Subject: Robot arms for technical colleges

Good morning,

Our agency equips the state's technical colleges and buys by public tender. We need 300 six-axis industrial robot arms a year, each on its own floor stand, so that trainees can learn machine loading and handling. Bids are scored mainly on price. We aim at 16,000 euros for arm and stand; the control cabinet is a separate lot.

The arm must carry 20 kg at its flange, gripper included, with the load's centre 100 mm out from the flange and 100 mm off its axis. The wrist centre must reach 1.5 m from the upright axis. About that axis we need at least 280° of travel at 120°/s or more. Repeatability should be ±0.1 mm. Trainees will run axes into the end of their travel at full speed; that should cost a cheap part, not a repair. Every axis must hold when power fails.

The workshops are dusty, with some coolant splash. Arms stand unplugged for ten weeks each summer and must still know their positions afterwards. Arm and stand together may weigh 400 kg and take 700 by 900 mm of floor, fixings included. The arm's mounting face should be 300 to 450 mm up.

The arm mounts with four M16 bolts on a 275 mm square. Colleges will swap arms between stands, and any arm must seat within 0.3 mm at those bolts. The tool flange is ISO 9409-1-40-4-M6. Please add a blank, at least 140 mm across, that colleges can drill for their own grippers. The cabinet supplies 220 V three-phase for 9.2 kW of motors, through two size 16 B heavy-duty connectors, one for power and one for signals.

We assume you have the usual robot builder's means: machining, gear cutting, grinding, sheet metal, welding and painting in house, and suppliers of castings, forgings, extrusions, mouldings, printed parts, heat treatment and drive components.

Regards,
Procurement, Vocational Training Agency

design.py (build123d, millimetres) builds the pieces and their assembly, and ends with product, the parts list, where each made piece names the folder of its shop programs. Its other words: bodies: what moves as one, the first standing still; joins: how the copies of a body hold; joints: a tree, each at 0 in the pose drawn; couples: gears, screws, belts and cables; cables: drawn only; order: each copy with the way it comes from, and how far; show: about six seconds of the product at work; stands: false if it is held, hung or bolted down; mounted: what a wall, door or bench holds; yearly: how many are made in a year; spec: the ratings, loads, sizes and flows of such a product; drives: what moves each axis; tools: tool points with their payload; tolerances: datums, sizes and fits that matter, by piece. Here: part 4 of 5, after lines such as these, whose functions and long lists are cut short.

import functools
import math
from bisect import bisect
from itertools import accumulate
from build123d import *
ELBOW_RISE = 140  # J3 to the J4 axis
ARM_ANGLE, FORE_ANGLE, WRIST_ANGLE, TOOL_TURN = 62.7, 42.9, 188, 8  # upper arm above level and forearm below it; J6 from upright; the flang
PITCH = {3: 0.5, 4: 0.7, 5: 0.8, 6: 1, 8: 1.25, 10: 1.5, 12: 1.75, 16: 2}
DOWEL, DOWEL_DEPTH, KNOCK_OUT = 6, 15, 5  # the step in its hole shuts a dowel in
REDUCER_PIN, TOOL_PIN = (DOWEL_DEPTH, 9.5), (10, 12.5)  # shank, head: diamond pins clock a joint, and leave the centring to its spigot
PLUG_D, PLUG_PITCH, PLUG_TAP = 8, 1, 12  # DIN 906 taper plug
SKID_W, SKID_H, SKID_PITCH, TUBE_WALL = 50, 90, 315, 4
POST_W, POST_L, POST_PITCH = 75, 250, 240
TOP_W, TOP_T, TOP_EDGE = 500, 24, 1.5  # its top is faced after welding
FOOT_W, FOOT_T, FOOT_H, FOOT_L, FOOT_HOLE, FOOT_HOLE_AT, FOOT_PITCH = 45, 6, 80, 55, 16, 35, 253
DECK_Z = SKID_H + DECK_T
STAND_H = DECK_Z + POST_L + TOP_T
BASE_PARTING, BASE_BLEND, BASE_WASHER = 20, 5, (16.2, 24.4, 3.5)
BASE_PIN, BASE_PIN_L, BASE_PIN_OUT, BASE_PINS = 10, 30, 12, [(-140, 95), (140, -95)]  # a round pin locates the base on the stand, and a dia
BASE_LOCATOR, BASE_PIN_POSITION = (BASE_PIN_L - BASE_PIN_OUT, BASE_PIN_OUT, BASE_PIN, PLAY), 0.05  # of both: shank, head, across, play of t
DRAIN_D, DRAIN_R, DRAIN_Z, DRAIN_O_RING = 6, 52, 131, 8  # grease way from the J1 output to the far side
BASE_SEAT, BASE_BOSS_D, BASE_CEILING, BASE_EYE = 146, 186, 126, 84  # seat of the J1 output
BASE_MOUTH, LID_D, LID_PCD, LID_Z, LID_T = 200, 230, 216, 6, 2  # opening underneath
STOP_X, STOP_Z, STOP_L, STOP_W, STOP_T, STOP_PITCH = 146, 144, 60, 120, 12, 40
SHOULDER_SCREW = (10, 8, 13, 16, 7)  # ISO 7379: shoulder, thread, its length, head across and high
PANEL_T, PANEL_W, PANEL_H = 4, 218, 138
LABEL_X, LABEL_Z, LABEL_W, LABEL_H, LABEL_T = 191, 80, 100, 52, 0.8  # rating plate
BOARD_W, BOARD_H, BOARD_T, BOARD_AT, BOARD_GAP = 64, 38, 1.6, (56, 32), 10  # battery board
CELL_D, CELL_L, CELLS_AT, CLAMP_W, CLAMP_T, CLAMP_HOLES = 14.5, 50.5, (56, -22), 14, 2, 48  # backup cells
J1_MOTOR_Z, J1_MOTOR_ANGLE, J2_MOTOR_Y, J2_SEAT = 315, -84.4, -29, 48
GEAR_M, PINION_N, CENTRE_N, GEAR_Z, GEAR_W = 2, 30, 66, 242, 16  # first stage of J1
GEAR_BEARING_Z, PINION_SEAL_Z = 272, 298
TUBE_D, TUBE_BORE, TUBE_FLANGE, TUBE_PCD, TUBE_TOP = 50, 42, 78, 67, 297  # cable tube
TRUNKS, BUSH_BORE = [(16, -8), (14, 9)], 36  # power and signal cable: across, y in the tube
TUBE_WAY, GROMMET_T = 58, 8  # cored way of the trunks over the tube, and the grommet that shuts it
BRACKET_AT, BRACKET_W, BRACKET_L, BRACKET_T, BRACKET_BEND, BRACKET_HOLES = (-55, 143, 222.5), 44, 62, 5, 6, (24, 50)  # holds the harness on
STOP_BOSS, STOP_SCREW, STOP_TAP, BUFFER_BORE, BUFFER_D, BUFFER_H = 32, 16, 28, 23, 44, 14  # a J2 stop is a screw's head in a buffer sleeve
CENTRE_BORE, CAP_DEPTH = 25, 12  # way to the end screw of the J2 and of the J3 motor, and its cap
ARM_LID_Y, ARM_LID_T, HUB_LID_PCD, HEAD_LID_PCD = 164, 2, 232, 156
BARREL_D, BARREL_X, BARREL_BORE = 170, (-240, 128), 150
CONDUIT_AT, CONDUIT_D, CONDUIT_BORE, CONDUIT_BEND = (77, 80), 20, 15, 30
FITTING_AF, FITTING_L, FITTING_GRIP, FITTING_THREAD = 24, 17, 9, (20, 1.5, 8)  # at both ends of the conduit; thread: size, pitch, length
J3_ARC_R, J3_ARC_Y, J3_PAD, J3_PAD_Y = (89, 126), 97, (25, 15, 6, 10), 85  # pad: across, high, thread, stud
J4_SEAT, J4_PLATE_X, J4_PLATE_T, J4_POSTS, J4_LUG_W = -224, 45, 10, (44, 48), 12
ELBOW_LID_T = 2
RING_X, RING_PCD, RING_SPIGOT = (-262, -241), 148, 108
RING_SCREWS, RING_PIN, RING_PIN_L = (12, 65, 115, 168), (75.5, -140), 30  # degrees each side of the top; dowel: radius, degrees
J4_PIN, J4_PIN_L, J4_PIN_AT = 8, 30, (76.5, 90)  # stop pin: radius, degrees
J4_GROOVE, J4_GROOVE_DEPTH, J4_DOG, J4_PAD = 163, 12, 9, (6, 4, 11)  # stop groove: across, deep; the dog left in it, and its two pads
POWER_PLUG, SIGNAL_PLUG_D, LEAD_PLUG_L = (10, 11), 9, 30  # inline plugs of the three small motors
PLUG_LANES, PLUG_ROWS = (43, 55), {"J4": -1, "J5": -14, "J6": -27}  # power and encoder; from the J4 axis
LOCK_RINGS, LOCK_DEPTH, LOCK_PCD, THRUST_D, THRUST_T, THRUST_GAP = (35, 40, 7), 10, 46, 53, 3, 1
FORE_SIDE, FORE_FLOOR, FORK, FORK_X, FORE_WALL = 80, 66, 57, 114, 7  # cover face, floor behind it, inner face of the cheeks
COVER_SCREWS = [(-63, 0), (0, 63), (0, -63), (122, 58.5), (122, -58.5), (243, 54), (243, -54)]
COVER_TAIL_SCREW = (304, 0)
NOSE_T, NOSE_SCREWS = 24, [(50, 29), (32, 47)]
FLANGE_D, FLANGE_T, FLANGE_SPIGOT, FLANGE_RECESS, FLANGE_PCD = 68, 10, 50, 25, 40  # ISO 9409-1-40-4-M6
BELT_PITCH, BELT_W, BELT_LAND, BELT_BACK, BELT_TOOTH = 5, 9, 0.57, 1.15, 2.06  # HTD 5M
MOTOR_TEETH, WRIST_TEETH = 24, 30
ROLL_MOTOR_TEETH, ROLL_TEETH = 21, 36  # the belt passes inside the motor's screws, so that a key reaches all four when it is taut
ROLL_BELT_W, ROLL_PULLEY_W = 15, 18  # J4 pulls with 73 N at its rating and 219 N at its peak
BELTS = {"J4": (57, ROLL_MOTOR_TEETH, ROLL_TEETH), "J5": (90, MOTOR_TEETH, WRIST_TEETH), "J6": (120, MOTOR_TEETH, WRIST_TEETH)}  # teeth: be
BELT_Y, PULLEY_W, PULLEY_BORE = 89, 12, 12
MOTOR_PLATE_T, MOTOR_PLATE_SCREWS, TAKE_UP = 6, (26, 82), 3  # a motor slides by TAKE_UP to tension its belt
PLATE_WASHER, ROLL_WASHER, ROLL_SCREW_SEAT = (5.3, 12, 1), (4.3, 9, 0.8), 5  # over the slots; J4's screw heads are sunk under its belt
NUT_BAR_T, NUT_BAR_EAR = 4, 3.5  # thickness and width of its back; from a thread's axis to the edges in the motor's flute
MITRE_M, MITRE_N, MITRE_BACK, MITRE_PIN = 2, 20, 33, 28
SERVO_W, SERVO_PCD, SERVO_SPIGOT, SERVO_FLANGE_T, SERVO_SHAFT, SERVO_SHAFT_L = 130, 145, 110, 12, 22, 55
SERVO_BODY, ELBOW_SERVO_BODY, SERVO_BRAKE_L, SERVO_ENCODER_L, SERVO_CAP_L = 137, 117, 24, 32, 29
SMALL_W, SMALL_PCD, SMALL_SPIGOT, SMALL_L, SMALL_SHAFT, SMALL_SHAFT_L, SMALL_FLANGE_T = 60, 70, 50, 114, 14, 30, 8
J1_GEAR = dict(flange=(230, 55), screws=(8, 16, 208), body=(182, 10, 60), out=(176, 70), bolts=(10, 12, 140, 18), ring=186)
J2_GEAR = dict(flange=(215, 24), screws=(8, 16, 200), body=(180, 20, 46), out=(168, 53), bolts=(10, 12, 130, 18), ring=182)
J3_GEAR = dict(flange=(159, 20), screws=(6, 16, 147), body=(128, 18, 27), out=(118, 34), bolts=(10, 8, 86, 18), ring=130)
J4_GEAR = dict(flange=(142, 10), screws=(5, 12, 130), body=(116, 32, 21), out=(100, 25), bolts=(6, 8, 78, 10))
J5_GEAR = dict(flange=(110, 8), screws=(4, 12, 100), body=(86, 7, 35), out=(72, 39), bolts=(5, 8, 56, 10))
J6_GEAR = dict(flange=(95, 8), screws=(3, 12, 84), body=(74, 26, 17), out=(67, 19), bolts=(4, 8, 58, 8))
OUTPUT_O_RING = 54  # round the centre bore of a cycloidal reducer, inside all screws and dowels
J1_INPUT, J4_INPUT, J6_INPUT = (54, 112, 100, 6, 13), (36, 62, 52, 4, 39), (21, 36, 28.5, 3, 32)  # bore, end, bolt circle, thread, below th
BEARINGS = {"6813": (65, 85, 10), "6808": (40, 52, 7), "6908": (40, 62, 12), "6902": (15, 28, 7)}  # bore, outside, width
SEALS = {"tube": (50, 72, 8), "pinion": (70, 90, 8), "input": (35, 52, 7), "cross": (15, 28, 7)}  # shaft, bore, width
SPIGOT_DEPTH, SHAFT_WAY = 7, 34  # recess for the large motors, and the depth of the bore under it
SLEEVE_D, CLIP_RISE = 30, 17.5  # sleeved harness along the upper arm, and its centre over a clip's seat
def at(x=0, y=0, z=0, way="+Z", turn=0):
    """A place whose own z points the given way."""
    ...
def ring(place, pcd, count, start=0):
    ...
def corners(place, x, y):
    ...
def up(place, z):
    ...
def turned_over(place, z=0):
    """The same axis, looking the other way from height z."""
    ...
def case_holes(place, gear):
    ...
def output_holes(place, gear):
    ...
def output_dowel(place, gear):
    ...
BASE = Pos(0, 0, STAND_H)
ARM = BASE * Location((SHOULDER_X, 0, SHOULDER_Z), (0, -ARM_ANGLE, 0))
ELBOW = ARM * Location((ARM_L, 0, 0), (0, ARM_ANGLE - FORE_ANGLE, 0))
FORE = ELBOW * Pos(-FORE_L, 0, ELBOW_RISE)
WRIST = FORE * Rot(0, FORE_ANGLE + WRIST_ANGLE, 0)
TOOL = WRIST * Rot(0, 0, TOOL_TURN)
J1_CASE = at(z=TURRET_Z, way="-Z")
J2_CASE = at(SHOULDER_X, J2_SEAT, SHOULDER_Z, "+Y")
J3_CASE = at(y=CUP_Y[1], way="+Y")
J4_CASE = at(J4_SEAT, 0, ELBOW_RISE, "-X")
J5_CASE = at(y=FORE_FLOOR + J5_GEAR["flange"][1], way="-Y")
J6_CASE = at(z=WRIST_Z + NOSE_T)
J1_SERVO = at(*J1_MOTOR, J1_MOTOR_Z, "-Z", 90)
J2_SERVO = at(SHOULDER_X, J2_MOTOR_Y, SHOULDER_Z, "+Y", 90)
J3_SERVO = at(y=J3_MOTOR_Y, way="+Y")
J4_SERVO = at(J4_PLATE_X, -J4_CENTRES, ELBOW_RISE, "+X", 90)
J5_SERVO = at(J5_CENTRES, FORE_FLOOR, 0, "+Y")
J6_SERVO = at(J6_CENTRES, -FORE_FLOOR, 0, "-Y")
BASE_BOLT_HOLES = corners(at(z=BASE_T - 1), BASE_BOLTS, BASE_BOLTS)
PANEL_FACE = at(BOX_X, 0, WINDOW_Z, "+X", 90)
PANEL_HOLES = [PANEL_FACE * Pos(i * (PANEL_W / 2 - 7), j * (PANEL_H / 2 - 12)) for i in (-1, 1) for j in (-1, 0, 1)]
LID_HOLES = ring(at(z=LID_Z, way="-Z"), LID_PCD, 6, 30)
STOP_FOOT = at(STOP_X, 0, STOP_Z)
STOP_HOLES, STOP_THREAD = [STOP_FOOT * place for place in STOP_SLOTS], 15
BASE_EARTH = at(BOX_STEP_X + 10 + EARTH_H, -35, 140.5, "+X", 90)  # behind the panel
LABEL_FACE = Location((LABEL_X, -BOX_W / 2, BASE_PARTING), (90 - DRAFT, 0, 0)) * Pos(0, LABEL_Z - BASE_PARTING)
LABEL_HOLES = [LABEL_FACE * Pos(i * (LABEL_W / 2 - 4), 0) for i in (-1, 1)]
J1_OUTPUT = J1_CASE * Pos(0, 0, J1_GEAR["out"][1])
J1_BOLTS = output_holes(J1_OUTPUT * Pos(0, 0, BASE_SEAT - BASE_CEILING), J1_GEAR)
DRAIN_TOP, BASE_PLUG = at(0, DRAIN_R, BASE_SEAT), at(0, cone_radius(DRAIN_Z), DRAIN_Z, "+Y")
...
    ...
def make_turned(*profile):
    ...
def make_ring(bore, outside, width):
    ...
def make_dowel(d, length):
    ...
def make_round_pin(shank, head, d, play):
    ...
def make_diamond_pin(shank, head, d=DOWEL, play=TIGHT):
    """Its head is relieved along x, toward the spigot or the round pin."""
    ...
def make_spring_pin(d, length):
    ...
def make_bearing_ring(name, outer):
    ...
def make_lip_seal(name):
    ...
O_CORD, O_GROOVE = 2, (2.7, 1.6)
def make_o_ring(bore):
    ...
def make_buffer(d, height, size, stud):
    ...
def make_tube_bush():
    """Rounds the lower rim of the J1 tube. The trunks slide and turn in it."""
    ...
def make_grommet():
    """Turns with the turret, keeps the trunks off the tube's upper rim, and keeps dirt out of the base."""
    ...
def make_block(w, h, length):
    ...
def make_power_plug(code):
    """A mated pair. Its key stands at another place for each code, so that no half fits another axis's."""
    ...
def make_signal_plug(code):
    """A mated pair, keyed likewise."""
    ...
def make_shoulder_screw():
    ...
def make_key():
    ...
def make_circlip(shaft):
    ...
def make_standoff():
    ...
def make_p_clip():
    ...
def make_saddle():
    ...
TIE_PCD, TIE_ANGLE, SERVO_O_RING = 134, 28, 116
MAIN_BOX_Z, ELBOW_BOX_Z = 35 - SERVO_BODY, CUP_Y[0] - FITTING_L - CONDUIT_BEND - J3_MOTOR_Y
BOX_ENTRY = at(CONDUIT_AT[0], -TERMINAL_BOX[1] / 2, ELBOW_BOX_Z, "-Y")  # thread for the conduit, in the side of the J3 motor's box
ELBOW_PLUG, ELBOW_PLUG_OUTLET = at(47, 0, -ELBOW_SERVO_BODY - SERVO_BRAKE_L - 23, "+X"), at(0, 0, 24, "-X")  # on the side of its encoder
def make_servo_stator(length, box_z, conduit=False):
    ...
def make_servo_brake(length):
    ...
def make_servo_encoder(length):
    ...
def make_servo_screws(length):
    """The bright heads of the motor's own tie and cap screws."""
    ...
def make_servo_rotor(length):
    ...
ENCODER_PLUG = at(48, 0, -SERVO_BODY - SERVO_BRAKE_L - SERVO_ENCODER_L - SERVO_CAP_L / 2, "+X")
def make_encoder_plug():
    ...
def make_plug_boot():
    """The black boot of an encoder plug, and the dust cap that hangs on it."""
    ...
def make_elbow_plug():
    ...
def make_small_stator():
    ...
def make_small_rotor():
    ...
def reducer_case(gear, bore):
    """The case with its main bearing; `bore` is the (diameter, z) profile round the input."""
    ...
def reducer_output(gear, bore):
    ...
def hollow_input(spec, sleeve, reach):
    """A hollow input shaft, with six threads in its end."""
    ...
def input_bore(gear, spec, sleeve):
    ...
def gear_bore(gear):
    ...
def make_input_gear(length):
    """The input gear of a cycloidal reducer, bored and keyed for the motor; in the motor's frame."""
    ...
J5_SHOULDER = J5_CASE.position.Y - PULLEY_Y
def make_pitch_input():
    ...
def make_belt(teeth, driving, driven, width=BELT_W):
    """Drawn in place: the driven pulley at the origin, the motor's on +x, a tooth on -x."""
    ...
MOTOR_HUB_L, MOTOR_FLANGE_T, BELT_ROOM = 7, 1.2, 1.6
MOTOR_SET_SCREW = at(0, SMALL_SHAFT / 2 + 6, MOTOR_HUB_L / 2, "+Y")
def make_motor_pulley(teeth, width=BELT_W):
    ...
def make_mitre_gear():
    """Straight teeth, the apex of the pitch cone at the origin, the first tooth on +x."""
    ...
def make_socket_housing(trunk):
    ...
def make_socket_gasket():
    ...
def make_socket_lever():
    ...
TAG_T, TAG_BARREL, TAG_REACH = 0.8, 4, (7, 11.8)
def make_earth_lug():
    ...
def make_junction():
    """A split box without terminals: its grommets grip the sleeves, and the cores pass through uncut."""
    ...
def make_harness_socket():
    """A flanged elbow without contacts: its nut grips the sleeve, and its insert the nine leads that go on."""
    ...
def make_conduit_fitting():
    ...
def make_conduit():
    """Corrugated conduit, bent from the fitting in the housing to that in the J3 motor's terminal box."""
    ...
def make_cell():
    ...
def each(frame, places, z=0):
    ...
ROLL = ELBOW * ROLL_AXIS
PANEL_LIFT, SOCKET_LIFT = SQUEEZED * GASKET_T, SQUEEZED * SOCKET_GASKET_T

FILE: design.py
PANEL, STOP_BLOCK, TOP_PLATE = up(BASE * PANEL_FACE, PANEL_LIFT), BASE * STOP_FOOT, at(z=STAND_H - TOP_T)
M1, M2, M3, M4, M5, M6 = BASE * J1_SERVO, BASE * J2_SERVO, ELBOW * J3_SERVO, ELBOW * J4_SERVO, FORE * J5_SERVO, FORE * J6_SERVO
R1, R2, R3, R4, R5, R6 = BASE * J1_CASE, BASE * J2_CASE, ELBOW * J3_CASE, ELBOW * J4_CASE, FORE * J5_CASE, WRIST * J6_CASE
O1, O2, O3, O4, O5, O6 = R1, ARM * up(J2_OUTPUT, -J2_GEAR["out"][1]), ARM * up(J3_OUTPUT, -J3_GEAR["out"][1]), R4, WRIST * J5_CASE, TOOL * J6_CASE
CROSS_TURN = (FORE_ANGLE + WRIST_ANGLE) % (360 / WRIST_TEETH)  # puts a groove of its pulley under a tooth of the belt
CROSS, STUB = WRIST * at(way="-Y", turn=CROSS_TURN), WRIST * at(turn=180 / MITRE_N - CROSS_TURN)  # the bevel pair, half a tooth apart
CROSS_PULLEY, PITCH_PULLEY = up(CROSS, PULLEY_Y), FORE * at(y=PULLEY_Y, way="+Y")
CENTRE_TURN = (J1_MOTOR_ANGLE + ((J1_MOTOR_ANGLE + 270) * PINION_N - 180) / CENTRE_N) % (360 / CENTRE_N)  # puts a gap of the centre gear under a tooth of the pinion
CENTRE = BASE * Rot(0, 0, CENTRE_TURN)
J4_BELT_X, THRUST = ROLL_PULLEY_X + ROLL_PULLEY_W / 2, up(ROLL, ROLL_PULLEY_X + ROLL_PULLEY_W + THRUST_GAP)
J4_PULLEY, J5_PULLEY, J6_PULLEY = (up(rotor, z - MOTOR_HUB_L - MOTOR_FLANGE_T - (width + BELT_ROOM) / 2)
                                   for rotor, z, width in ((M4, J4_BELT_X - J4_PLATE_X, ROLL_BELT_W), (M5, BELT_Y - FORE_FLOOR, BELT_W), (M6, BELT_Y - FORE_FLOOR, BELT_W)))
SKID_Y = SKID_PITCH + SKID_W / 2
FEET = [at(x, i * SKID_Y, 0, turn=90 - 90 * i) for i in (-1, 1) for x in (-FOOT_PITCH, 0, FOOT_PITCH)] + [at(-FOOT_PITCH, SKID_Y - SKID_W, 0, turn=180)]
COVERS = each(FORE, SIDES)
BOARD = up(PANEL * at(*BOARD_AT, 0, "-Z"), BOARD_GAP)
SERVO_PARTS = ("stator", "brake", "encoder", "tie screws")
PLUGS = [M1 * ENCODER_PLUG, M2 * ENCODER_PLUG]
GUIDE, TURRET_CLIP = up(ELBOW * J4_PLATE, J4_PLATE_T), BASE * BRACKET * BRACKET_CLIP
CONDUIT_FOOT = ELBOW * CONDUIT * at(z=FITTING_L, turn=-90)
PLATE_SEATS = motor_plate_holes(up(M5, MOTOR_PLATE_T)) + motor_plate_holes(up(M6, MOTOR_PLATE_T))


def servo_parts(motor, *places):
    return {f"{motor} {part}": list(places) for part in SERVO_PARTS}


def earth_points(*places):
    return {"Earth lug": list(places), "Earth washer": [up(place, TAG_T) for place in places], "Earth screw": [up(place, TAG_T + 1.2) for place in places]}


# The places of all copies, by the body that carries them.
PLACES = {
    "base": {
        "Deck": [at(z=SKID_H)], "Skid": [at(0, j * SKID_PITCH, SKID_H / 2, "+X") for j in (-1, 0, 1)], "Foot": FEET,
        "Post": corners(at(z=DECK_Z + POST_L / 2), POST_PITCH, POST_PITCH),
        "Rail": [at(z=DECK_Z + POST_L / 2, turn=a) * at(y=POST_PITCH / 2, way="+X") for a in (0, 90, 180, 270)],
        "Top plate": [TOP_PLATE], "Base dowel": [TOP_PLATE * TOP_PINS[0]], "Base diamond pin": [TOP_PLATE * TOP_PINS[1]],
        "Base": [BASE], "Base washer": each(BASE, BASE_BOLT_HOLES), "Base bolt": each(BASE, BASE_BOLT_HOLES, BASE_WASHER[2]), "Grease plug": [up(BASE * BASE_PLUG, -1)],
        "Base lid": [BASE * at(z=LID_Z, way="-Z")], "Base lid screw": each(BASE, LID_HOLES, LID_T),
        "Panel gasket": [BASE * PANEL_FACE], "Connector panel": [PANEL], "Panel screw": each(BASE, PANEL_HOLES, PANEL_LIFT + PANEL_T), "Socket gasket": each(PANEL, SOCKETS),
        "Power socket": each(PANEL, SOCKETS[:1], SOCKET_LIFT), "Power socket lever": each(PANEL, SOCKETS[:1], SOCKET_LIFT),
        "Signal socket": each(PANEL, SOCKETS[1:], SOCKET_LIFT), "Signal socket lever": each(PANEL, SOCKETS[1:], SOCKET_LIFT), "Socket screw": each(PANEL, SOCKET_SCREWS, SOCKET_LIFT + 5),
        **earth_points(PANEL * EARTH_STUD, BASE * BASE_EARTH),
        "Standoff": each(PANEL, BOARD_POSTS), "Battery board": [BOARD], "Board screw": each(PANEL, BOARD_POSTS, BOARD_GAP + BOARD_T),
        "Backup cell": [PANEL * CELL_CLAMP * at(i * CELL_D / 2, 0, CELL_D / 2, "-Y") for i in (-1, 1)],
        "Cell clamp": [PANEL * CELL_CLAMP], "Cell clamp screw": each(PANEL * CELL_CLAMP, CELL_CLAMP_HOLES, CLAMP_T),
        "Rating plate": [BASE * LABEL_FACE], "Rating plate screw": each(BASE, LABEL_HOLES, LABEL_T),
        "Stop block": [STOP_BLOCK], "Stop block screw": each(BASE, STOP_HOLES), "Crush tube": each(STOP_BLOCK, CRUSH_SEATS),
        "J1 reducer output": [O1], "Output O-ring": [up(O1, J1_GEAR["out"][1] - O_GROOVE[1] / 2)], "J1 output screw": each(BASE, J1_BOLTS),
        "J1 dowel": [BASE * output_dowel(J1_OUTPUT, J1_GEAR)], "Drain O-ring": [up(BASE * DRAIN_TOP, O_GROOVE[1] / 2)],
        "Cable tube": [up(BASE, BASE_SEAT)], "Cable tube screw": ring(up(O1, J1_GEAR["out"][1] + 6), TUBE_PCD, 4), "Tube bush": [up(BASE, BASE_SEAT - 6)]},
    "turret": {
        "Turret": [BASE], "J1 reducer case": [R1], "J1 case O-ring": [up(R1, O_GROOVE[1] / 2)], "J1 case screw": case_holes(up(R1, J1_GEAR["flange"][1]), J1_GEAR),
        "Gear bearing outer ring": [up(BASE, GEAR_BEARING_Z)], "Tube seal": [up(BASE, GEAR_BEARING_Z + GEAR_SEAT[1] + TUBE_SEAL_SEAT[1]) * at(way="-Z")],
        **servo_parts("Main motor", M1, M2), "Encoder plug": PLUGS, "Encoder plug boot": PLUGS,
        "Motor O-ring": [up(m, -O_GROOVE[1] / 2) for m in (M1, M2)], "Motor screw": servo_holes(up(M1, -SERVO_FLANGE_T)) + servo_holes(up(M2, -SERVO_FLANGE_T)),
        "Pinion seal": [up(M1, J1_MOTOR_Z - PINION_SEAL_Z - SEALS["pinion"][2])], "Input seal": [up(M2, SPIGOT_DEPTH + 2)],
        "J2 reducer case": [R2], "J2 case O-ring": [up(R2, O_GROOVE[1] / 2)], "J2 case screw": case_holes(up(R2, J2_GEAR["flange"][1]), J2_GEAR),
        "Stop screw": each(BASE, J2_BUFFERS), "Buffer": each(BASE, J2_BUFFERS), "Grease plug": each(BASE, [*TURRET_PLUGS, CHEEK_PLUG], -1),
        "Trunk grommet": [up(BASE, TUBE_TOP + 1)], "Junction": [BASE * JUNCTION], "Junction screw": each(BASE, JUNCTION_HOLES, 4),
        "Harness bracket": [BASE * BRACKET], "Bracket screw": each(BASE * BRACKET, BRACKET_SCREWS, BRACKET_T), "Harness clip": [TURRET_CLIP], "Clip screw": [up(TURRET_CLIP * CLIP_HOLE, 2)]},
    "J1 centre gear": {
        "J1 reducer input": [CENTRE * J1_CASE], "Centre gear": [CENTRE], "Centre gear screw": ring(up(CENTRE, GEAR_Z + GEAR_W), J1_INPUT[2], 6), "Gear bearing inner ring": [up(BASE, GEAR_BEARING_Z)]},
    "J1 rotor": {"Main motor rotor": [M1], "Pinion": [M1], "End screw seal": [up(M1, END_SCREW_Z)], "Shaft end screw": [up(M1, END_SCREW_Z + 1)]},
    "J2 rotor": {"Main motor rotor": [M2], "J2 reducer input": [M2], "End screw seal": [up(M2, END_SCREW_Z)], "Shaft end screw": [up(M2, END_SCREW_Z + 1)]},
    "upper arm": {
        "Upper arm": [ARM], "J2 reducer output": [O2], "J3 reducer output": [O3],
        "Output O-ring": each(ARM, [J2_OUTPUT, J3_OUTPUT], -O_GROOVE[1] / 2),
        "J2 output screw": each(ARM, J2_BOLTS), "J3 output screw": each(ARM, J3_BOLTS),
        "Arm dowel": [output_dowel(ARM * face, gear) for face, gear in ((J2_OUTPUT, J2_GEAR), (J3_OUTPUT, J3_GEAR))],
        "Sealing cap": each(ARM, [J2_OUTPUT, J3_OUTPUT], CAP_DEPTH), "Grease plug": each(ARM, ARM_PLUGS, -1),
        "Shoulder lid": [ARM * ARM_LIDS[0][0]], "Elbow lid": [ARM * ARM_LIDS[1][0]], "Arm lid screw": each(ARM, ARM_LID_HOLES, ARM_LID_T),
        "Harness clip": [ARM * ARM_CLIP], "Harness saddle": [ARM * SADDLE], "Clip screw": each(ARM, ARM_CLIP_HOLES, 2), **earth_points(ARM * ARM_EARTH)},
    "J3 rotor": {"Elbow motor rotor": [M3], "J3 reducer input": [M3], "End screw seal": [up(M3, END_SCREW_Z)], "Shaft end screw": [up(M3, END_SCREW_Z + 1)]},

    "elbow": {
        "Elbow housing": [ELBOW], "J3 reducer case": [R3], "J3 case O-ring": [up(R3, O_GROOVE[1] / 2)], "J3 case screw": case_holes(up(R3, J3_GEAR["flange"][1]), J3_GEAR),
        **servo_parts("Elbow motor", M3), "Motor O-ring": [up(M3, -O_GROOVE[1] / 2)], "Motor screw": servo_holes(up(M3, -SERVO_FLANGE_T)), "Input seal": [up(M3, SPIGOT_DEPTH + 2)],
        "J3 buffer": each(ELBOW, J3_BUFFERS), "Grease plug": [up(ELBOW * CUP_NUB, -1)],
        "Conduit": [CONDUIT_FOOT], "Conduit fitting": [ELBOW * CONDUIT, M3 * BOX_ENTRY], "Elbow encoder plug": [M3 * ELBOW_PLUG],
        "Harness socket": [ELBOW * GLAND], "Harness socket screw": each(ELBOW, GLAND_HOLES, 4),
        "J4 reducer case": [R4], "J4 case screw": case_holes(up(R4, J4_GEAR["flange"][1]), J4_GEAR), "J4 buffer": each(ELBOW, J4_PADS),
        "Roll motor plate": [ELBOW * J4_PLATE], "Tube guard": [ELBOW * J4_PLATE * GUARD_FLOOR], "Roll plate screw": each(ELBOW, J4_POST_HOLES, J4_PLATE_T), "Drive bearing outer ring": [up(ROLL, J4_BEARING_X)],
        "Wrist motor stator": [M4], "Roll motor washer": small_screws(up(M4, ROLL_SCREW_SEAT)), "Roll motor screw": small_screws(up(M4, ROLL_SCREW_SEAT + ROLL_WASHER[2])),
        "Nut bar": [M4 * at(z=-SMALL_FLANGE_T - NUT_BAR_T, turn=a) for a in (0, 180)], **earth_points(*each(ELBOW * J4_PLATE, PLATE_EARTHS)), "J4 belt": [ELBOW * at(J4_BELT_X, 0, ELBOW_RISE, "+X", -90)],
        "Lead guide": [GUIDE], "Guide screw": each(GUIDE, GUIDE_HOLES, GUIDE_EAR_T), **{plug: [GUIDE * place] for plug, place in GUIDE_PLUGS.items()},
        "Rear cover": [ELBOW * ROLL_REAR], "Rear cover screw": each(ELBOW, ELBOW_LID_HOLES, ELBOW_LID_T)},
    "J4 rotor": {"Wrist motor rotor": [M4], "Roll motor pulley": [J4_PULLEY], "Motor pulley set screw": [J4_PULLEY * MOTOR_SET_SCREW]},
    "J4 drive": {
        "J4 reducer input": [R4], "Drive tube": [ROLL], "Drive tube screw": ring(up(ROLL, J4_INPUT_X + 6), J4_INPUT[2], 6), "Drive bearing inner ring": [up(ROLL, J4_BEARING_X)],
        "Roll pulley": [up(ROLL, ROLL_PULLEY_X)], "Locking rings": [up(ROLL, ROLL_PULLEY_X + ROLL_PULLEY_W - LOCK_DEPTH)], "Thrust ring": [THRUST], "Thrust screw": each(THRUST, THRUST_HOLES)},
    "forearm": {
        "J4 reducer output": [O4], "Roll ring": [ROLL], "J4 output screw": each(ROLL, RING_BOLTS), "Cable liner": [ROLL],
        "Stop pin": [up(FORE * STOP_PIN, RING_X[0] - BARREL_X[0] - J4_GROOVE_DEPTH + 1)], "Ring dowel": [up(FORE * FORE_PIN, -RING_PIN_L / 2)],
        "Forearm": [FORE], "Forearm screw": each(FORE, FORE_BOLTS), "J5 reducer case": [R5], "Bearing carrier": [FORE * FLOORS[0]],
        "Cheek screw": [hole for floor in each(FORE, FLOORS[::-1], J5_GEAR["flange"][1]) for hole in case_holes(floor, J5_GEAR)], "Support bearing outer ring": [up(FORE * FLOORS[0], -6)],
        "Motor plate": [M5, M6], "Wrist motor stator": [M5, M6], "Wrist motor screw": small_screws(turned_over(M5, -SMALL_FLANGE_T)) + small_screws(turned_over(M6, -SMALL_FLANGE_T)),
        "Motor plate washer": PLATE_SEATS, "Motor plate screw": [up(seat, PLATE_WASHER[2]) for seat in PLATE_SEATS], **earth_points(FORE * FORE_EARTH),
        "J5 belt": [FORE * at(y=BELT_Y, way="+Y")], "J6 belt": [FORE * at(y=-BELT_Y, way="-Y")],
        "Forearm cover": COVERS, "Cover screw": [cover * Pos(*p, COVER_SEAT) for cover in COVERS for p in COVER_SCREWS],
        "Cover tail screw": [cover * Pos(*COVER_TAIL_SCREW, COVER_TAIL_SEAT - 3) for cover in COVERS]},
    "J5 rotor": {"Wrist motor rotor": [M5], "Motor pulley": [J5_PULLEY], "Motor pulley set screw": [J5_PULLEY * MOTOR_SET_SCREW]},
    "J5 drive": {"J5 reducer input": [R5], "Wrist pulley": [PITCH_PULLEY], "Pulley washer": [up(PITCH_PULLEY, PULLEY_W)], "Pulley screw": [up(PITCH_PULLEY, PULLEY_W + 1.2)]},
    "J6 rotor": {"Wrist motor rotor": [M6], "Motor pulley": [J6_PULLEY], "Motor pulley set screw": [J6_PULLEY * MOTOR_SET_SCREW]},
    "wrist": {
        "Wrist body": [WRIST], "J5 reducer output": [O5], "J5 output screw": each(WRIST, J5_BOLTS), "Grease plug": [up(WRIST * plug, -1) for plug, _ in WRIST_PLUGS],
        "Trunnion": [WRIST * TRUNNION], "Trunnion screw": ring(up(WRIST * TRUNNION, TRUNNION_T), TRUNNION_PCD, 6), "Support bearing inner ring": [up(FORE * FLOORS[0], -6)],
        "Cross bearing outer ring": [up(WRIST * TRUNNION, z) for z in TRUNNION_BEARINGS], "Cross seal": [up(WRIST * TRUNNION, TRUNNION_END) * at(way="-Z")],
        "Wrist nose": [WRIST], "Nose screw": each(WRIST, NOSE_HOLES, NOSE_T), "J6 reducer case": [R6], "J6 case screw": case_holes(up(R6, J6_GEAR["flange"][1]), J6_GEAR)},
    "cross shaft": {
        "Cross shaft": [CROSS], "Mitre gear": [CROSS], "Gear pin": [up(CROSS * CROSS_PIN, 12)], "Cross bearing inner ring": [up(WRIST * TRUNNION, z) for z in TRUNNION_BEARINGS],
        "Cross circlip": [up(CROSS, CIRCLIP_Y)], "Pulley key": [CROSS * CROSS_KEY],
        "Wrist pulley": [CROSS_PULLEY], "Pulley washer": [up(CROSS_PULLEY, PULLEY_W)], "Pulley screw": [up(CROSS_PULLEY, PULLEY_W + 1.2)]},
    "J6 drive": {
        "J6 reducer input": [STUB * J6_CASE], "Gear stub": [STUB], "Stub screw": ring(STUB * at(z=J6_INPUT_Z - 5, way="-Z"), J6_INPUT[2], 6),
        "Mitre gear": [STUB], "Gear pin": [up(STUB * CROSS_PIN, 12)]},
    "flange": {
        "J6 reducer output": [O6], "Tool flange": [TOOL], "Flange screw": output_holes(TOOL * at(z=J6_OUTPUT_Z + FLANGE_T), J6_GEAR),
        "Tool dowel": [TOOL * turned_over(TOOL_DOWEL)], "Tool adapter": [TOOL], "Tool bar": [TOOL], "Tool screw": each(TOOL, BAR_SEATS)},
}
YELLOW, BLACK, BRIGHT, DARK = "#f7b80c paint", "black paint", "zinc steel", "blackened steel"
CAP, BUTTON, SET = "ISO4762", "ISO7380", "ISO4026"
# Cap screws are class 12.9, button heads 10.9. All but the earth screws and the base bolts, which earth the stand, are set in medium thread locker, which is not listed among the joins
SCREWS = {
    "Base bolt": (CAP, 16, 50, DARK), "Base lid screw": (BUTTON, 4, 8, BRIGHT), "Panel screw": (BUTTON, 5, 12, DARK), "Socket screw": (CAP, 4, 10, BRIGHT),
    "Earth screw": (BUTTON, 4, 6, BRIGHT), "Board screw": (BUTTON, 3, 6, BRIGHT), "Cell clamp screw": (BUTTON, 3, 6, BRIGHT), "Rating plate screw": (BUTTON, 3, 6, BRIGHT),
    "Thrust screw": (CAP, 3, 12, DARK), "J1 output screw": (CAP, 10, 35, DARK), "Cable tube screw": (CAP, 4, 12, DARK), "J1 case screw": (CAP, 8, 65, DARK),
    "Motor screw": (CAP, 8, 25, BRIGHT), "J2 case screw": (CAP, 8, 40, DARK), "Stop screw": (CAP, STOP_SCREW, 25, DARK), "Junction screw": (CAP, 5, 12, BRIGHT),
    "Centre gear screw": (CAP, 6, 40, DARK), "Shaft end screw": (CAP, 6, 25, DARK), "J2 output screw": (CAP, 10, 35, DARK), "J3 output screw": (CAP, 10, 35, DARK),
    "Arm lid screw": (BUTTON, 4, 8, YELLOW), "Clip screw": (CAP, 6, 10, BRIGHT), "J3 case screw": (CAP, 6, 35, DARK), "Harness socket screw": (CAP, 4, 12, BRIGHT),
    "J4 case screw": (CAP, 5, 20, DARK), "Roll plate screw": (CAP, 5, 20, DARK), "Roll motor screw": (CAP, 4, 20, DARK), "Rear cover screw": (BUTTON, 4, 10, YELLOW),
    "Motor pulley set screw": (SET, 4, 6, DARK), "Drive tube screw": (CAP, 4, 16, DARK), "J4 output screw": (CAP, 6, 25, DARK),
    "Forearm screw": (CAP, 8, 35, YELLOW), "Cheek screw": (CAP, 4, 16, DARK), "Wrist motor screw": (CAP, 4, 14, DARK), "Motor plate screw": (CAP, 5, 16, DARK),
    "Cover screw": (CAP, 5, 25, YELLOW), "Cover tail screw": (CAP, 5, 12, YELLOW), "Pulley screw": (BUTTON, 4, 10, DARK), "J5 output screw": (CAP, 5, 18, DARK),
    "Trunnion screw": (CAP, 4, 16, DARK), "Nose screw": (CAP, 5, 35, YELLOW), "J6 case screw": (CAP, 3, 16, YELLOW), "Stub screw": (CAP, 3, 12, DARK),
    "Flange screw": (CAP, 4, 16, YELLOW), "Tool screw": (CAP, 6, 35, DARK), "Bracket screw": (CAP, 6, 14, BRIGHT), "Guide screw": (CAP, 4, 10, BRIGHT)}
COPIES = [(name, body, place) for body, pieces in PLACES.items() for name, places in pieces.items() for place in places]


def where(name):
    return [place for piece, _, place in COPIES if piece == name]


def placed(name, piece):
    return [place * piece for place in where(name)]


def screws(name):
    return placed(name, make_screw(*SCREWS[name][:3]))


if __name__ == "__main__":
    assembly = Compound(children=[
        *placed("Deck", make_deck()),  # Deck
        *placed("Skid", make_skid()),  # Skid
        *placed("Foot", make_foot()),  # Foot
        *placed("Post", make_post()),  # Post
        *placed("Rail", make_rail()),  # Rail
        *placed("Top plate", make_top_plate()),  # Top plate
        *placed("Base dowel", make_round_pin(*BASE_LOCATOR)),  # Base dowel
        *placed("Base diamond pin", make_diamond_pin(*BASE_LOCATOR)),  # Base diamond pin
        *placed("Base", make_base()),  # Base
        *placed("Base washer", make_ring(*BASE_WASHER)),  # Base washer
        *screws("Base bolt"),  # Base bolt
        *placed("Base lid", make_base_lid()),  # Base lid
        *screws("Base lid screw"),  # Base lid screw
        *placed("Panel gasket", make_panel_gasket()),  # Panel gasket
        *placed("Connector panel", make_connector_panel()),  # Connector panel
        *screws("Panel screw"),  # Panel screw
        *placed("Socket gasket", make_socket_gasket()),  # Socket gasket
        *placed("Power socket", make_socket_housing(TRUNKS[0][0])),  # Power socket
        *placed("Power socket lever", make_socket_lever()),  # Power socket lever
        *placed("Signal socket", make_socket_housing(TRUNKS[1][0])),  # Signal socket
        *placed("Signal socket lever", make_socket_lever()),  # Signal socket lever
        *screws("Socket screw"),  # Socket screw
        *placed("Earth lug", make_earth_lug()),  # Earth lug
        *placed("Earth washer", make_ring(4.1, 7, 1.2)),  # Earth washer
        *screws("Earth screw"),  # Earth screw
        *placed("Standoff", make_standoff()),  # Standoff
        *placed("Battery board", make_battery_board()),  # Battery board
        *screws("Board screw"),  # Board screw
        *placed("Backup cell", make_cell()),  # Backup cell
        *placed("Cell clamp", make_cell_clamp()),  # Cell clamp
        *screws("Cell clamp screw"),  # Cell clamp screw
        *placed("Rating plate", make_rating_plate()),  # Rating plate
        *screws("Rating plate screw"),  # Rating plate screw
        *placed("Stop block", make_stop_block()),  # Stop block
        *placed("Stop block screw", make_shoulder_screw()),  # Stop block screw
        *placed("Crush tube", make_crush_tube()),  # Crush tube
        *placed("J1 reducer output", reducer_output(J1_GEAR, TUBE_D)),  # J1 reducer output
        *placed("Output O-ring", make_o_ring(OUTPUT_O_RING)),  # Output O-ring
        *placed("Drain O-ring", make_o_ring(DRAIN_O_RING)),  # Drain O-ring
        *screws("J1 output screw"),  # J1 output screw
        *placed("J1 dowel", make_diamond_pin(*REDUCER_PIN)),  # J1 dowel
        *placed("Cable tube", make_cable_tube()),  # Cable tube
        *screws("Cable tube screw"),  # Cable tube screw
        *placed("Tube bush", make_tube_bush()),  # Tube bush
        *placed("Trunk grommet", make_grommet()),  # Trunk grommet
        *placed("Turret", make_turret()),  # Turret
        *placed("J1 reducer case", reducer_case(J1_GEAR, input_bore(J1_GEAR, J1_INPUT, 64))),  # J1 reducer case
        *placed("J1 case O-ring", make_o_ring(J1_GEAR["ring"])),  # J1 case O-ring
        *screws("J1 case screw"),  # J1 case screw
        *placed("Gear bearing outer ring", make_bearing_ring("6813", True)),  # Gear bearing outer ring
        *placed("Tube seal", make_lip_seal("tube")),  # Tube seal
        *placed("Main motor stator", make_servo_stator(SERVO_BODY, MAIN_BOX_Z)),  # Main motor stator
        *placed("Main motor brake", make_servo_brake(SERVO_BODY)),  # Main motor brake
        *placed("Main motor encoder", make_servo_encoder(SERVO_BODY)),  # Main motor encoder
        *placed("Main motor tie screws", make_servo_screws(SERVO_BODY)),  # Main motor tie screws
        *placed("Encoder plug", make_encoder_plug()),  # Encoder plug
        *placed("Encoder plug boot", make_plug_boot()),  # Encoder plug boot
        *placed("Motor O-ring", make_o_ring(SERVO_O_RING)),  # Motor O-ring
        *screws("Motor screw"),  # Motor screw
        *placed("Pinion seal", make_lip_seal("pinion")),  # Pinion seal
        *placed("Input seal", make_lip_seal("input")),  # Input seal
        *placed("J2 reducer case", reducer_case(J2_GEAR, gear_bore(J2_GEAR))),  # J2 reducer case
        *placed("J2 case O-ring", make_o_ring(J2_GEAR["ring"])),  # J2 case O-ring
        *screws("J2 case screw"),  # J2 case screw
        *screws("Stop screw"),  # Stop screw
        *placed("Buffer", make_ring(BUFFER_BORE, BUFFER_D, BUFFER_H)),  # Buffer
        *placed("Grease plug", make_screw("DIN906", PLUG_D, 8)),  # Grease plug
        *placed("Junction", make_junction()),  # Junction
        *screws("Junction screw"),  # Junction screw
        *placed("Harness bracket", make_harness_bracket()),  # Harness bracket
        *screws("Bracket screw"),  # Bracket screw
        *placed("J1 reducer input", hollow_input(J1_INPUT, 64, 2.9)),  # J1 reducer input
        *placed("Centre gear", make_centre_gear()),  # Centre gear
        *screws("Centre gear screw"),  # Centre gear screw
        *placed("Gear bearing inner ring", make_bearing_ring("6813", False)),  # Gear bearing inner ring
        *placed("Main motor rotor", make_servo_rotor(SERVO_BODY)),  # Main motor rotor
        *placed("Pinion", make_pinion()),  # Pinion
        *placed("End screw seal", make_ring(6.7, 11, 1)),  # End screw seal
        *screws("Shaft end screw"),  # Shaft end screw
        *placed("J2 reducer input", make_input_gear(115)),  # J2 reducer input
        *placed("Upper arm", make_upper_arm()),  # Upper arm
        *placed("J2 reducer output", reducer_output(J2_GEAR, 24.1)),  # J2 reducer output
        *placed("J3 reducer output", reducer_output(J3_GEAR, 24.1)),  # J3 reducer output
        *screws("J2 output screw"),  # J2 output screw
        *screws("J3 output screw"),  # J3 output screw
        *placed("Arm dowel", make_diamond_pin(*REDUCER_PIN)),  # Arm dowel
        *placed("Sealing cap", make_turned((0, 0), (CENTRE_BORE, 0, 0.5), (CENTRE_BORE, 6), (21, 6), (21, 2), (0, 2))),  # Sealing cap
        *placed("Shoulder lid", make_shoulder_lid()),  # Shoulder lid
        *placed("Elbow lid", make_elbow_lid()),  # Elbow lid
        *screws("Arm lid screw"),  # Arm lid screw
        *placed("Harness clip", make_p_clip()),  # Harness clip
        *placed("Harness saddle", make_saddle()),  # Harness saddle
        *screws("Clip screw"),  # Clip screw
        *placed("Elbow motor rotor", make_servo_rotor(ELBOW_SERVO_BODY)),  # Elbow motor rotor
        *placed("J3 reducer input", make_input_gear(124)),  # J3 reducer input
        *placed("Elbow housing", make_elbow_housing()),  # Elbow housing
        *placed("J3 reducer case", reducer_case(J3_GEAR, gear_bore(J3_GEAR))),  # J3 reducer case
        *placed("J3 case O-ring", make_o_ring(J3_GEAR["ring"])),  # J3 case O-ring
        *screws("J3 case screw"),  # J3 case screw
        *placed("Elbow motor stator", make_servo_stator(ELBOW_SERVO_BODY, ELBOW_BOX_Z, True)),  # Elbow motor stator
        *placed("Elbow motor brake", make_servo_brake(ELBOW_SERVO_BODY)),  # Elbow motor brake
        *placed("Elbow motor encoder", make_servo_encoder(ELBOW_SERVO_BODY)),  # Elbow motor encoder
        *placed("Elbow motor tie screws", make_servo_screws(ELBOW_SERVO_BODY)),  # Elbow motor tie screws
        *placed("Elbow encoder plug", make_elbow_plug()),  # Elbow encoder plug
        *placed("Conduit fitting", make_conduit_fitting()),  # Conduit fitting
        *placed("Conduit", make_conduit()),  # Conduit
        *placed("J3 buffer", make_buffer(*J3_PAD)),  # J3 buffer
        *placed("Harness socket", make_harness_socket()),  # Harness socket
        *screws("Harness socket screw"),  # Harness socket screw
        *placed("J4 reducer case", reducer_case(J4_GEAR, input_bore(J4_GEAR, J4_INPUT, 44))),  # J4 reducer case
        *screws("J4 case screw"),  # J4 case screw
        *placed("J4 buffer", make_block(*J4_PAD)),  # J4 buffer
        *placed("Roll motor plate", make_roll_motor_plate()),  # Roll motor plate
        *placed("Tube guard", make_tube_guard()),  # Tube guard
        *screws("Roll plate screw"),  # Roll plate screw
        *placed("Drive bearing outer ring", make_bearing_ring("6808", True)),  # Drive bearing outer ring
        *placed("Wrist motor stator", make_small_stator()),  # Wrist motor stator
        *screws("Roll motor screw"),  # Roll motor screw
        *placed("Roll motor washer", make_ring(*ROLL_WASHER)),  # Roll motor washer
        *placed("Nut bar", make_nut_bar()),  # Nut bar
        *placed("J4 belt", make_belt(*BELTS["J4"], ROLL_BELT_W)),  # J4 belt
        *placed("Lead guide", make_lead_guide()),  # Lead guide
        *screws("Guide screw"),  # Guide screw
        *placed("J4 power plug", make_power_plug(0)),  # J4 power plug
        *placed("J4 encoder plug", make_signal_plug(0)),  # J4 encoder plug
        *placed("J5 power plug", make_power_plug(1)),  # J5 power plug
        *placed("J5 encoder plug", make_signal_plug(1)),  # J5 encoder plug
        *placed("J6 power plug", make_power_plug(2)),  # J6 power plug
        *placed("J6 encoder plug", make_signal_plug(2)),  # J6 encoder plug
        *placed("Rear cover", make_rear_cover()),  # Rear cover
        *screws("Rear cover screw"),  # Rear cover screw
        *placed("Wrist motor rotor", make_small_rotor()),  # Wrist motor rotor
        *placed("Roll motor pulley", make_motor_pulley(ROLL_MOTOR_TEETH, ROLL_BELT_W)),  # Roll motor pulley
        *placed("Motor pulley", make_motor_pulley(MOTOR_TEETH)),  # Motor pulley
        *screws("Motor pulley set screw"),  # Motor pulley set screw
        *placed("J4 reducer input", hollow_input(J4_INPUT, 44, 22)),  # J4 reducer input
        *placed("Drive tube", make_drive_tube()),  # Drive tube
        *screws("Drive tube screw"),  # Drive tube screw
        *placed("Drive bearing inner ring", make_bearing_ring("6808", False)),  # Drive bearing inner ring
        *placed("Roll pulley", make_roll_pulley()),  # Roll pulley
        *placed("Pulley key", make_key()),  # Pulley key
        *placed("Locking rings", make_ring(PULLEY_SEAT, *LOCK_RINGS[1:])),  # Locking rings
        *placed("Thrust ring", make_thrust_ring()),  # Thrust ring
        *screws("Thrust screw"),  # Thrust screw
        *placed("J4 reducer output", reducer_output(J4_GEAR, 44.1)),  # J4 reducer output
        *placed("Roll ring", make_roll_ring()),  # Roll ring
        *screws("J4 output screw"),  # J4 output screw
        *placed("Cable liner", make_cable_liner()),  # Cable liner
        *placed("Stop pin", make_dowel(J4_PIN, J4_PIN_L)),  # Stop pin
        *placed("Ring dowel", make_dowel(DOWEL, RING_PIN_L)),  # Ring dowel
        *placed("Forearm", make_forearm()),  # Forearm
        *screws("Forearm screw"),  # Forearm screw
        *placed("J5 reducer case", reducer_case(J5_GEAR, [(30.1, 3), (30.1, -2.1), (17.1, -2.1), (17.1, -J5_GEAR["body"][1])])),  # J5 reducer case
        *placed("Bearing carrier", make_bearing_carrier()),  # Bearing carrier
        *screws("Cheek screw"),  # Cheek screw
        *placed("Support bearing outer ring", make_bearing_ring("6908", True)),  # Support bearing outer ring
        *placed("Motor plate", make_motor_plate()),  # Motor plate
        *screws("Wrist motor screw"),  # Wrist motor screw
        *placed("Motor plate washer", make_ring(*PLATE_WASHER)),  # Motor plate washer
        *screws("Motor plate screw"),  # Motor plate screw
        *placed("J5 belt", make_belt(*BELTS["J5"])),  # J5 belt
        *placed("J6 belt", make_belt(*BELTS["J6"])),  # J6 belt
        *placed("Forearm cover", make_forearm_cover()),  # Forearm cover
        *screws("Cover screw"),  # Cover screw
        *screws("Cover tail screw"),  # Cover tail screw
        *placed("J5 reducer input", make_pitch_input()),  # J5 reducer input
        *placed("Wrist pulley", make_wrist_pulley()),  # Wrist pulley
        *placed("Pulley washer", make_ring(4.3, 16, 1.2)),  # Pulley washer
        *screws("Pulley screw"),  # Pulley screw
        *placed("Wrist body", make_wrist_body()),  # Wrist body
        *placed("J5 reducer output", reducer_output(J5_GEAR, 17.1)),  # J5 reducer output
        *screws("J5 output screw"),  # J5 output screw
        *placed("Trunnion", make_trunnion()),  # Trunnion
        *screws("Trunnion screw"),  # Trunnion screw
        *placed("Support bearing inner ring", make_bearing_ring("6908", False)),  # Support bearing inner ring
        *placed("Cross bearing outer ring", make_bearing_ring("6902", True)),  # Cross bearing outer ring
        *placed("Cross seal", make_lip_seal("cross")),  # Cross seal
        *placed("Wrist nose", make_wrist_nose()),  # Wrist nose
        *screws("Nose screw"),  # Nose screw
        *placed("J6 reducer case", reducer_case(J6_GEAR, input_bore(J6_GEAR, J6_INPUT, 29.9))),  # J6 reducer case
        *screws("J6 case screw"),  # J6 case screw
        *placed("Cross shaft", make_cross_shaft()),  # Cross shaft
        *placed("Mitre gear", make_mitre_gear()),  # Mitre gear
        *placed("Gear pin", make_spring_pin(4, 24)),  # Gear pin
        *placed("Cross bearing inner ring", make_bearing_ring("6902", False)),  # Cross bearing inner ring
        *placed("Cross circlip", make_circlip(15)),  # Cross circlip
        *placed("J6 reducer input", hollow_input(J6_INPUT, 29.9, 14)),  # J6 reducer input
        *placed("Gear stub", make_gear_stub()),  # Gear stub
        *screws("Stub screw"),  # Stub screw
        *placed("J6 reducer output", reducer_output(J6_GEAR, 30)),  # J6 reducer output
        *placed("Tool flange", make_tool_flange()),  # Tool flange
        *screws("Flange screw"),  # Flange screw
        *placed("Tool dowel", make_diamond_pin(*TOOL_PIN)),  # Tool dowel
        *placed("Tool adapter", make_tool_adapter()),  # Tool adapter
        *placed("Tool bar", make_tool_bar()),  # Tool bar
        *screws("Tool screw"),  # Tool screw
    ])


# ================================================================ the product
def xyz(v):
    return [round(c, 3) for c in v]


def point(place):
    return xyz(place.position)


def heading(place, way=1):
    return xyz(Plane(place).z_dir * way)


def named(name, body=None):
    """The copies of a piece, all or those on one body."""
    bodies = [on for piece, on, _ in COPIES if piece == name]
    return [f"{name}-{k}" for k, on in enumerate(bodies, 1) if body in (None, on)]


def threads(places, size, depth, male=False):
    return [{"male": male, "d": size, "pitch": PITCH[size], "from": point(place), "to": point(up(place, -depth))} for place in places]


def bought(name, finish, grams=None, material=None, **more):
    return {"bought": name, "finish": finish, **({"grams": grams} if grams else {}), **({"material": material} if material else {}), **more}


def fitting_thread(place, male):
    size, pitch, length = FITTING_THREAD
    return [{"male": male, "d": size, "pitch": pitch, "from": point(place), "to": point(up(place, -length if male else -length - 3))}]


def servo(motor, name, stator, rotor, **more):
    return {f"{motor} stator": bought(name, BLACK, stator, **more), f"{motor} brake": bought(name, BLACK, 1100), f"{motor} encoder": bought(name, "black plastic", 350),
            f"{motor} tie screws": bought(name, BRIGHT, 20), f"{motor} rotor": bought(name, "steel", rotor, threads=threads([at(z=SERVO_SHAFT_L)], 6, 17))}


def reducer(joint, name, gear, grams, finish="steel", inlet=(), outlet=()):
    outlet = [*threads(output_holes(at(z=gear["out"][1]), gear), gear["bolts"][0], gear["bolts"][3]), *outlet]
    return {f"{joint} reducer case": bought(name, finish, grams[0]), f"{joint} reducer output": bought(name, finish, grams[1], threads=outlet),
            f"{joint} reducer input": bought(name, "steel", grams[2], **({"threads": inlet} if inlet else {}))}


def input_threads(spec):
    return threads(ring(at(z=-spec[4], way="-Z"), spec[2], 6), spec[3], 12)

def bearing(piece, size, grams):
    name = "BEARING 6902" if size == "6902" else "ball bearing {}-2RS, {} x {} x {}".format(size, *BEARINGS[size])
    return {f"{piece} bearing {part} ring": bought(name, "steel", grams * share) for part, share in (("outer", 0.65), ("inner", 0.35))}


# Where a machined face runs out into a cast skin, at the mouths of threads and at the sawn ends of the tubes, the edge is broken by hand before painting
MADE = {
    "Deck": ("mild steel S235", YELLOW),
    "Skid": ("mild steel S235", YELLOW),
    "Foot": ("mild steel S235", YELLOW),
    "Post": ("mild steel S235", YELLOW),
    "Rail": ("mild steel S235", YELLOW),
    "Top plate": ("mild steel S235", YELLOW),
    "Base": ("ductile iron", BLACK),
    "Base lid": ("mild steel S235", BLACK),
    "Connector panel": ("mild steel S235", BLACK),
    "Panel gasket": ("rubber", "black rubber"),
    "Battery board": ("FR4", "green plastic"),
    "Cell clamp": ("PA12", "black plastic"),
    "Rating plate": ("aluminium 5052-H32", "dark grey paint"),
    "Stop block": ("steel C45", DARK),
    "Cable tube": ("steel C45", DARK),
    "Turret": ("ductile iron", YELLOW),
    "Centre gear": ("case-hardening steel 16MnCr5", "steel"),
    "Pinion": ("case-hardening steel 16MnCr5", "steel"),
    "Upper arm": ("ductile iron", YELLOW),
    "Shoulder lid": ("mild steel S235", YELLOW),
    "Elbow lid": ("mild steel S235", YELLOW),
    "Elbow housing": ("aluminium A356", YELLOW),
    "Roll motor plate": ("aluminium 6061-T6", "aluminium"),
    "Rear cover": ("aluminium 5052-H32", YELLOW),
    "Drive tube": ("aluminium 6061-T6", "aluminium"),
    "Roll pulley": ("aluminium 6061-T6", "aluminium"),
    "Roll ring": ("aluminium 6061-T6", YELLOW),
    "Cable liner": ("aluminium 6063-T6", "aluminium"),
    "Forearm": ("aluminium A356", YELLOW),
    "Bearing carrier": ("aluminium 6061-T6", "aluminium"),
    "Motor plate": ("aluminium 6061-T6", "aluminium"),
    "Forearm cover": ("aluminium A356", YELLOW),
    "Wrist pulley": ("aluminium 6061-T6", "aluminium"),
    "Wrist body": ("aluminium A356", YELLOW),
    "Trunnion": ("steel C45", DARK),
    "Wrist nose": ("aluminium 6061-T6", YELLOW),
    "Cross shaft": ("alloy steel 42CrMo4", "steel"),
    "Gear stub": ("alloy steel 42CrMo4", "steel"),
    "Tool flange": ("steel C45", YELLOW),
    "Tool adapter": ("steel C45", DARK),
    "Tool bar": ("aluminium 6061-T6", "#9a9d94 paint"),
    "Harness bracket": ("mild steel S235", YELLOW),
    "Lead guide": ("PA12", "black plastic"),
    "Crush tube": ("aluminium 6063-T6", "aluminium"),
    "Nut bar": ("mild steel S235", BRIGHT),
    "Thrust ring": ("steel C45", DARK),
    "Tube guard": ("aluminium 6063-T6", "aluminium"),
}
MAIN_MOTOR = "AC servo motor 130 frame 220 V 3 kW 9.55 N m 3000 rpm with 24 V brake and absolute encoder"
ELBOW_MOTOR = "AC servo motor 130 frame 220 V 2 kW 6.4 N m 3000 rpm with 24 V brake and absolute encoder"
WRIST_MOTOR = "AC servo motor 60 frame 220 V 400 W 1.27 N m 3000 rpm, 6000 at most, with 24 V brake, absolute encoder and flying leads"
POWER_SOCKET = "heavy-duty connector 16 B bulkhead, modular, 9 contacts 40 A and 12 contacts 10 A, 250 V, with grip frame"
SIGNAL_SOCKET = "heavy-duty connector 16 B bulkhead, 72 contacts 10 A 250 V, with grip frame"
INLINE_POWER = "rectangular inline power connector {} x {} x {}, 6 contacts 10 A 250 V, earth first".format(*POWER_PLUG, LEAD_PLUG_L)
INLINE_SIGNAL = f"round inline signal connector {SIGNAL_PLUG_D} x {LEAD_PLUG_L}, 8 contacts 1 A 30 V, shielded"
RATIO = {"J1": 55, "J2": 145, "J3": 105, "J4": 50, "J5": 80, "J6": 50}
RUBBER, STEEL = "black rubber", "steel"
BOUGHT = {
    **{name: bought(f"{standard} M{size}x{length}", finish) for name, (standard, size, length, finish) in SCREWS.items()},
    **servo("Main motor", MAIN_MOTOR, 5600, 2100), **servo("Elbow motor", ELBOW_MOTOR, 4300, 1600, threads=fitting_thread(BOX_ENTRY, False)), "Elbow encoder plug": bought(ELBOW_MOTOR, "black plastic", 15),
    "Encoder plug": bought(MAIN_MOTOR, BRIGHT, 60), "Encoder plug boot": bought(MAIN_MOTOR, "black plastic", 8),
    "Wrist motor stator": bought(WRIST_MOTOR, BLACK, 1150), "Wrist motor rotor": bought(WRIST_MOTOR, STEEL, 350),
    # J1's reducer is chosen for its bearing: J2's peak torque and the weight on the shoulder's offset tilt it with 3200 N m.
    **reducer("J1", f"hollow cycloidal reducer size 220, {RATIO['J1']} to 1, 1100 N m, with roller main bearing for 4400 N m of tilt", J1_GEAR, (10500, 7300, 1100), BLACK,
              input_threads(J1_INPUT), threads(ring(at(z=J1_GEAR["out"][1]), TUBE_PCD, 4), 4, 10)),
    **reducer("J2", f"cycloidal reducer size 125N, {RATIO['J2']} to 1, 1225 N m, with main bearing", J2_GEAR, (7000, 6600, 400)),
    **reducer("J3", f"cycloidal reducer size 42N, {RATIO['J3']} to 1, 412 N m, with main bearing", J3_GEAR, (3400, 2500, 400)),
    **reducer("J4", f"strain wave reducer, hollow unit 32, {RATIO['J4']} to 1, 76 N m, with crossed roller bearing", J4_GEAR, (2100, 800, 400), inlet=input_threads(J4_INPUT)),
    **reducer("J5", f"strain wave reducer, shaft unit 25, {RATIO['J5']} to 1, 63 N m, with crossed roller bearing", J5_GEAR, (1000, 800, 120), inlet=threads([at(z=J5_SHOULDER - PULLEY_W + 0.5, way="-Z")], 4, 11)),
    **reducer("J6", f"strain wave reducer, hollow unit 20, {RATIO['J6']} to 1, 25 N m, with crossed roller bearing", J6_GEAR, (850, 300, 150), YELLOW, input_threads(J6_INPUT)),
    **bearing("Gear", "6813", 130), **bearing("Drive", "6808", 34), **bearing("Support", "6908", 110), **bearing("Cross", "6902", 16),
    **{f"{kind.title()} seal": bought("rotary shaft seal {} x {} x {}, type A, {}".format(*size, "fkm" if kind == "pinion" else "nbr"), RUBBER, material="rubber") for kind, size in SEALS.items()},
    **{f"{joint} case O-ring": bought(f"ORING {gear['ring']}x{O_CORD}", RUBBER) for joint, gear in (("J1", J1_GEAR), ("J2", J2_GEAR), ("J3", J3_GEAR))},
    "Output O-ring": bought(f"ORING {OUTPUT_O_RING}x{O_CORD}", RUBBER), "Drain O-ring": bought(f"ORING {DRAIN_O_RING}x{O_CORD}", RUBBER),
    "End screw seal": bought("bonded seal M6, 6.7 x 11 x 1, nitrile, 400 bar", BRIGHT, 0.5),
    "Grease plug": bought(f"taper screw plug DIN906 M{PLUG_D}x{PLUG_PITCH}, steel, hexagon socket 4", YELLOW, 2.5, threads=[{**threads([at()], PLUG_D, 8, True)[0], "pitch": PLUG_PITCH}]),
    "Tube bush": bought(f"open cable bush {TUBE_BORE} x {BUSH_BORE}, polyamide", "black plastic", 6, "PA6"), "Trunk grommet": bought(f"split cable grommet {TUBE_WAY} with two holes, nbr", RUBBER, 22, "rubber"),
    "Motor O-ring": bought(f"ORING {SERVO_O_RING}x{O_CORD}", RUBBER), "Sealing cap": bought("sealing end cap 25 x 6, nbr on steel", RUBBER, 5, "rubber"),
    **{f"{joint} belt": bought(f"timing belt round-tooth 5 mm, {ROLL_BELT_W if joint == 'J4' else BELT_W} wide, endless, {teeth * BELT_PITCH} long, {teeth} teeth", RUBBER, material="rubber", flexible=True) for joint, (teeth, *_) in BELTS.items()},
    **{piece: bought(f"timing pulley HTD 5M, {teeth} teeth, for a belt {width} wide, bore {SMALL_SHAFT} with keyway", "aluminium", grams, threads=threads([up(MOTOR_SET_SCREW, 1)], 4, 7))
       for piece, teeth, width, grams in (("Motor pulley", MOTOR_TEETH, BELT_W, 45), ("Roll motor pulley", ROLL_MOTOR_TEETH, ROLL_BELT_W, 42))},
    "Mitre gear": bought(f"mitre gear module {MITRE_M}, {MITRE_N} teeth, hardened and ground", STEEL, 95),
    "Ring dowel": bought(f"ISO2338 {DOWEL}x{RING_PIN_L}", STEEL),
    "Stop pin": bought(f"hardened dowel pin {J4_PIN} m6 x {J4_PIN_L}, steel, ISO 8734", STEEL),
    **{piece: bought(f"hardened dowel pin {BASE_PIN} m6 x {BASE_PIN_L}, stepped, with a {shape} locating head {BASE_PIN} e7 x {BASE_PIN_OUT}", STEEL, grams)
       for piece, shape, grams in (("Base dowel", "round", 18), ("Base diamond pin", "diamond", 16))},
    **{piece: bought(f"hardened diamond locating pin, shank {DOWEL} m6 x {shank}, head {DOWEL} f6 x {head}", STEEL, 4)
       for piece, (shank, head) in (("J1 dowel", REDUCER_PIN), ("Arm dowel", REDUCER_PIN), ("Tool dowel", TOOL_PIN))},
    "Base washer": bought("spring lock washer M16, DIN 7980, square section, {} x {} x {}".format(*BASE_WASHER), DARK),
    "Gear pin": bought("slotted spring pin ISO 8752 4 x 24, heavy duty, 11.24 kN", DARK, 1.4, "spring steel"),
    "Pulley key": bought("parallel key DIN6885 A 4 x 4 x 8, steel C45", STEEL), "Pulley washer": bought("large or penny washer M4, 16 x 1.2, zinc steel", BRIGHT),
    "Earth washer": bought("spring lock washer M4, DIN 7980, square section, 4.1 x 7 x 1.2", BRIGHT), "Earth lug": bought("bare crimp ring terminal M4, 1.5-2.5 mm2", "tin", 0.7, "copper, tinned"),
    "Cross circlip": bought(f"shaft circlip DIN 471 15 x {CIRCLIPS[15][1]}", DARK, material="spring steel"),
    "Locking rings": bought("keyless taper locking element {} x {} x {}, a pair of slit clamping rings".format(*LOCK_RINGS), STEEL, 15),
    "Roll motor washer": bought("ISO7089 M4", BRIGHT), "Motor plate washer": bought("plain washer M5, {} x {} x {}, 300 HV".format(*PLATE_WASHER), BRIGHT),
    # The stops lie beyond the controller's limits and hold the drives' peak torque; J1's also takes a run-in at full speed, for the price of a crush tube.
    # After a fast run-in on another axis its buffer is renewed, and the castings and the reducer are inspected.
    "Stop block screw": bought(f"shoulder screw ISO 7379 {SHOULDER_SCREW[0]} x {STOP_T}, M{SHOULDER_SCREW[1]}", DARK, threads=threads([at()], *SHOULDER_SCREW[1:3], True)),
    "J3 buffer": bought("polyurethane stop pad {} x {} with M{} stud, 95 Shore A".format(*J3_PAD), RUBBER, 14, "rubber", threads=threads([at()], *J3_PAD[2:], True)),
    "Buffer": bought(f"polyurethane sleeve {BUFFER_BORE} x {BUFFER_D} x {BUFFER_H}", RUBBER, 18, "rubber"),
    "J4 buffer": bought("polyurethane stop pad {} x {} x {}".format(*J4_PAD), RUBBER, 0.3, "rubber"),
    "Standoff": bought(f"hexagon standoff M3 x {BOARD_GAP}, male-female", "brass", threads=threads([at()], 3, PANEL_T, True) + threads([at(z=BOARD_GAP)], 3, 7)),
    "Harness saddle": bought(f"two-screw saddle clamp {SLEEVE_D} with rubber insert", BRIGHT, 40),
    "Harness clip": bought(f"P-clip {SLEEVE_D} with rubber lining", BRIGHT, 22), "Backup cell": bought("lithium primary cell ER14505 3.6 V 2.4 Ah with leads", "blue plastic", 18),
    **{f"{use} socket{part}": bought(name, finish, grams) for use, name in (("Power", POWER_SOCKET), ("Signal", SIGNAL_SOCKET)) for part, finish, grams in (("", "grey paint", 210), (" lever", BRIGHT, 60))},
    "Socket gasket": bought("flange gasket for heavy-duty connector 16 B, nbr", RUBBER, 3, "rubber"),
    "Junction": bought("split cable entry box IP65 with clamping grommets, no terminals", "black plastic", 220),
    "Harness socket": bought(f"flanged 90 degree cable gland for a {SLEEVE_D} sleeve, split, with a nine-hole insert", BLACK, 210),
    **{f"{joint} {use} plug": bought(f"{name}, latching, with mounting catches, mechanically keyed, code {code}", f"{colour} plastic", 5, "PA6")
       for joint, code, colour in zip(PLUG_ROWS, "ABC", ("white", "red", "blue")) for use, name in (("power", INLINE_POWER), ("encoder", INLINE_SIGNAL))},
    "Conduit fitting": bought("push-in conduit fitting M{} x {} IP66, with strain relief".format(*FITTING_THREAD), "black plastic", 9, "PA6", threads=fitting_thread(at(), True)),
    "Conduit": bought(f"corrugated conduit hose {CONDUIT_D} x {CONDUIT_BORE}, highly flexible", "dark grey plastic", 5, "PA6", flexible=True)}

# ---------------------------------------------------------------- joins
WELDS = [("Deck-1", copy) for copy in named("Skid") + named("Post")] + [("Top plate-1", post) for post in named("Post")]
WELDS += [(foot, "Skid-1" if place.position.Y < 0 else "Skid-3") for foot, place in zip(named("Foot"), FEET)]
WELDS += [(rail, post) for rail, a in zip(named("Rail"), where("Rail")) for post, b in zip(named("Post"), where("Post")) if (a.position - b.position).length < POST_PITCH]
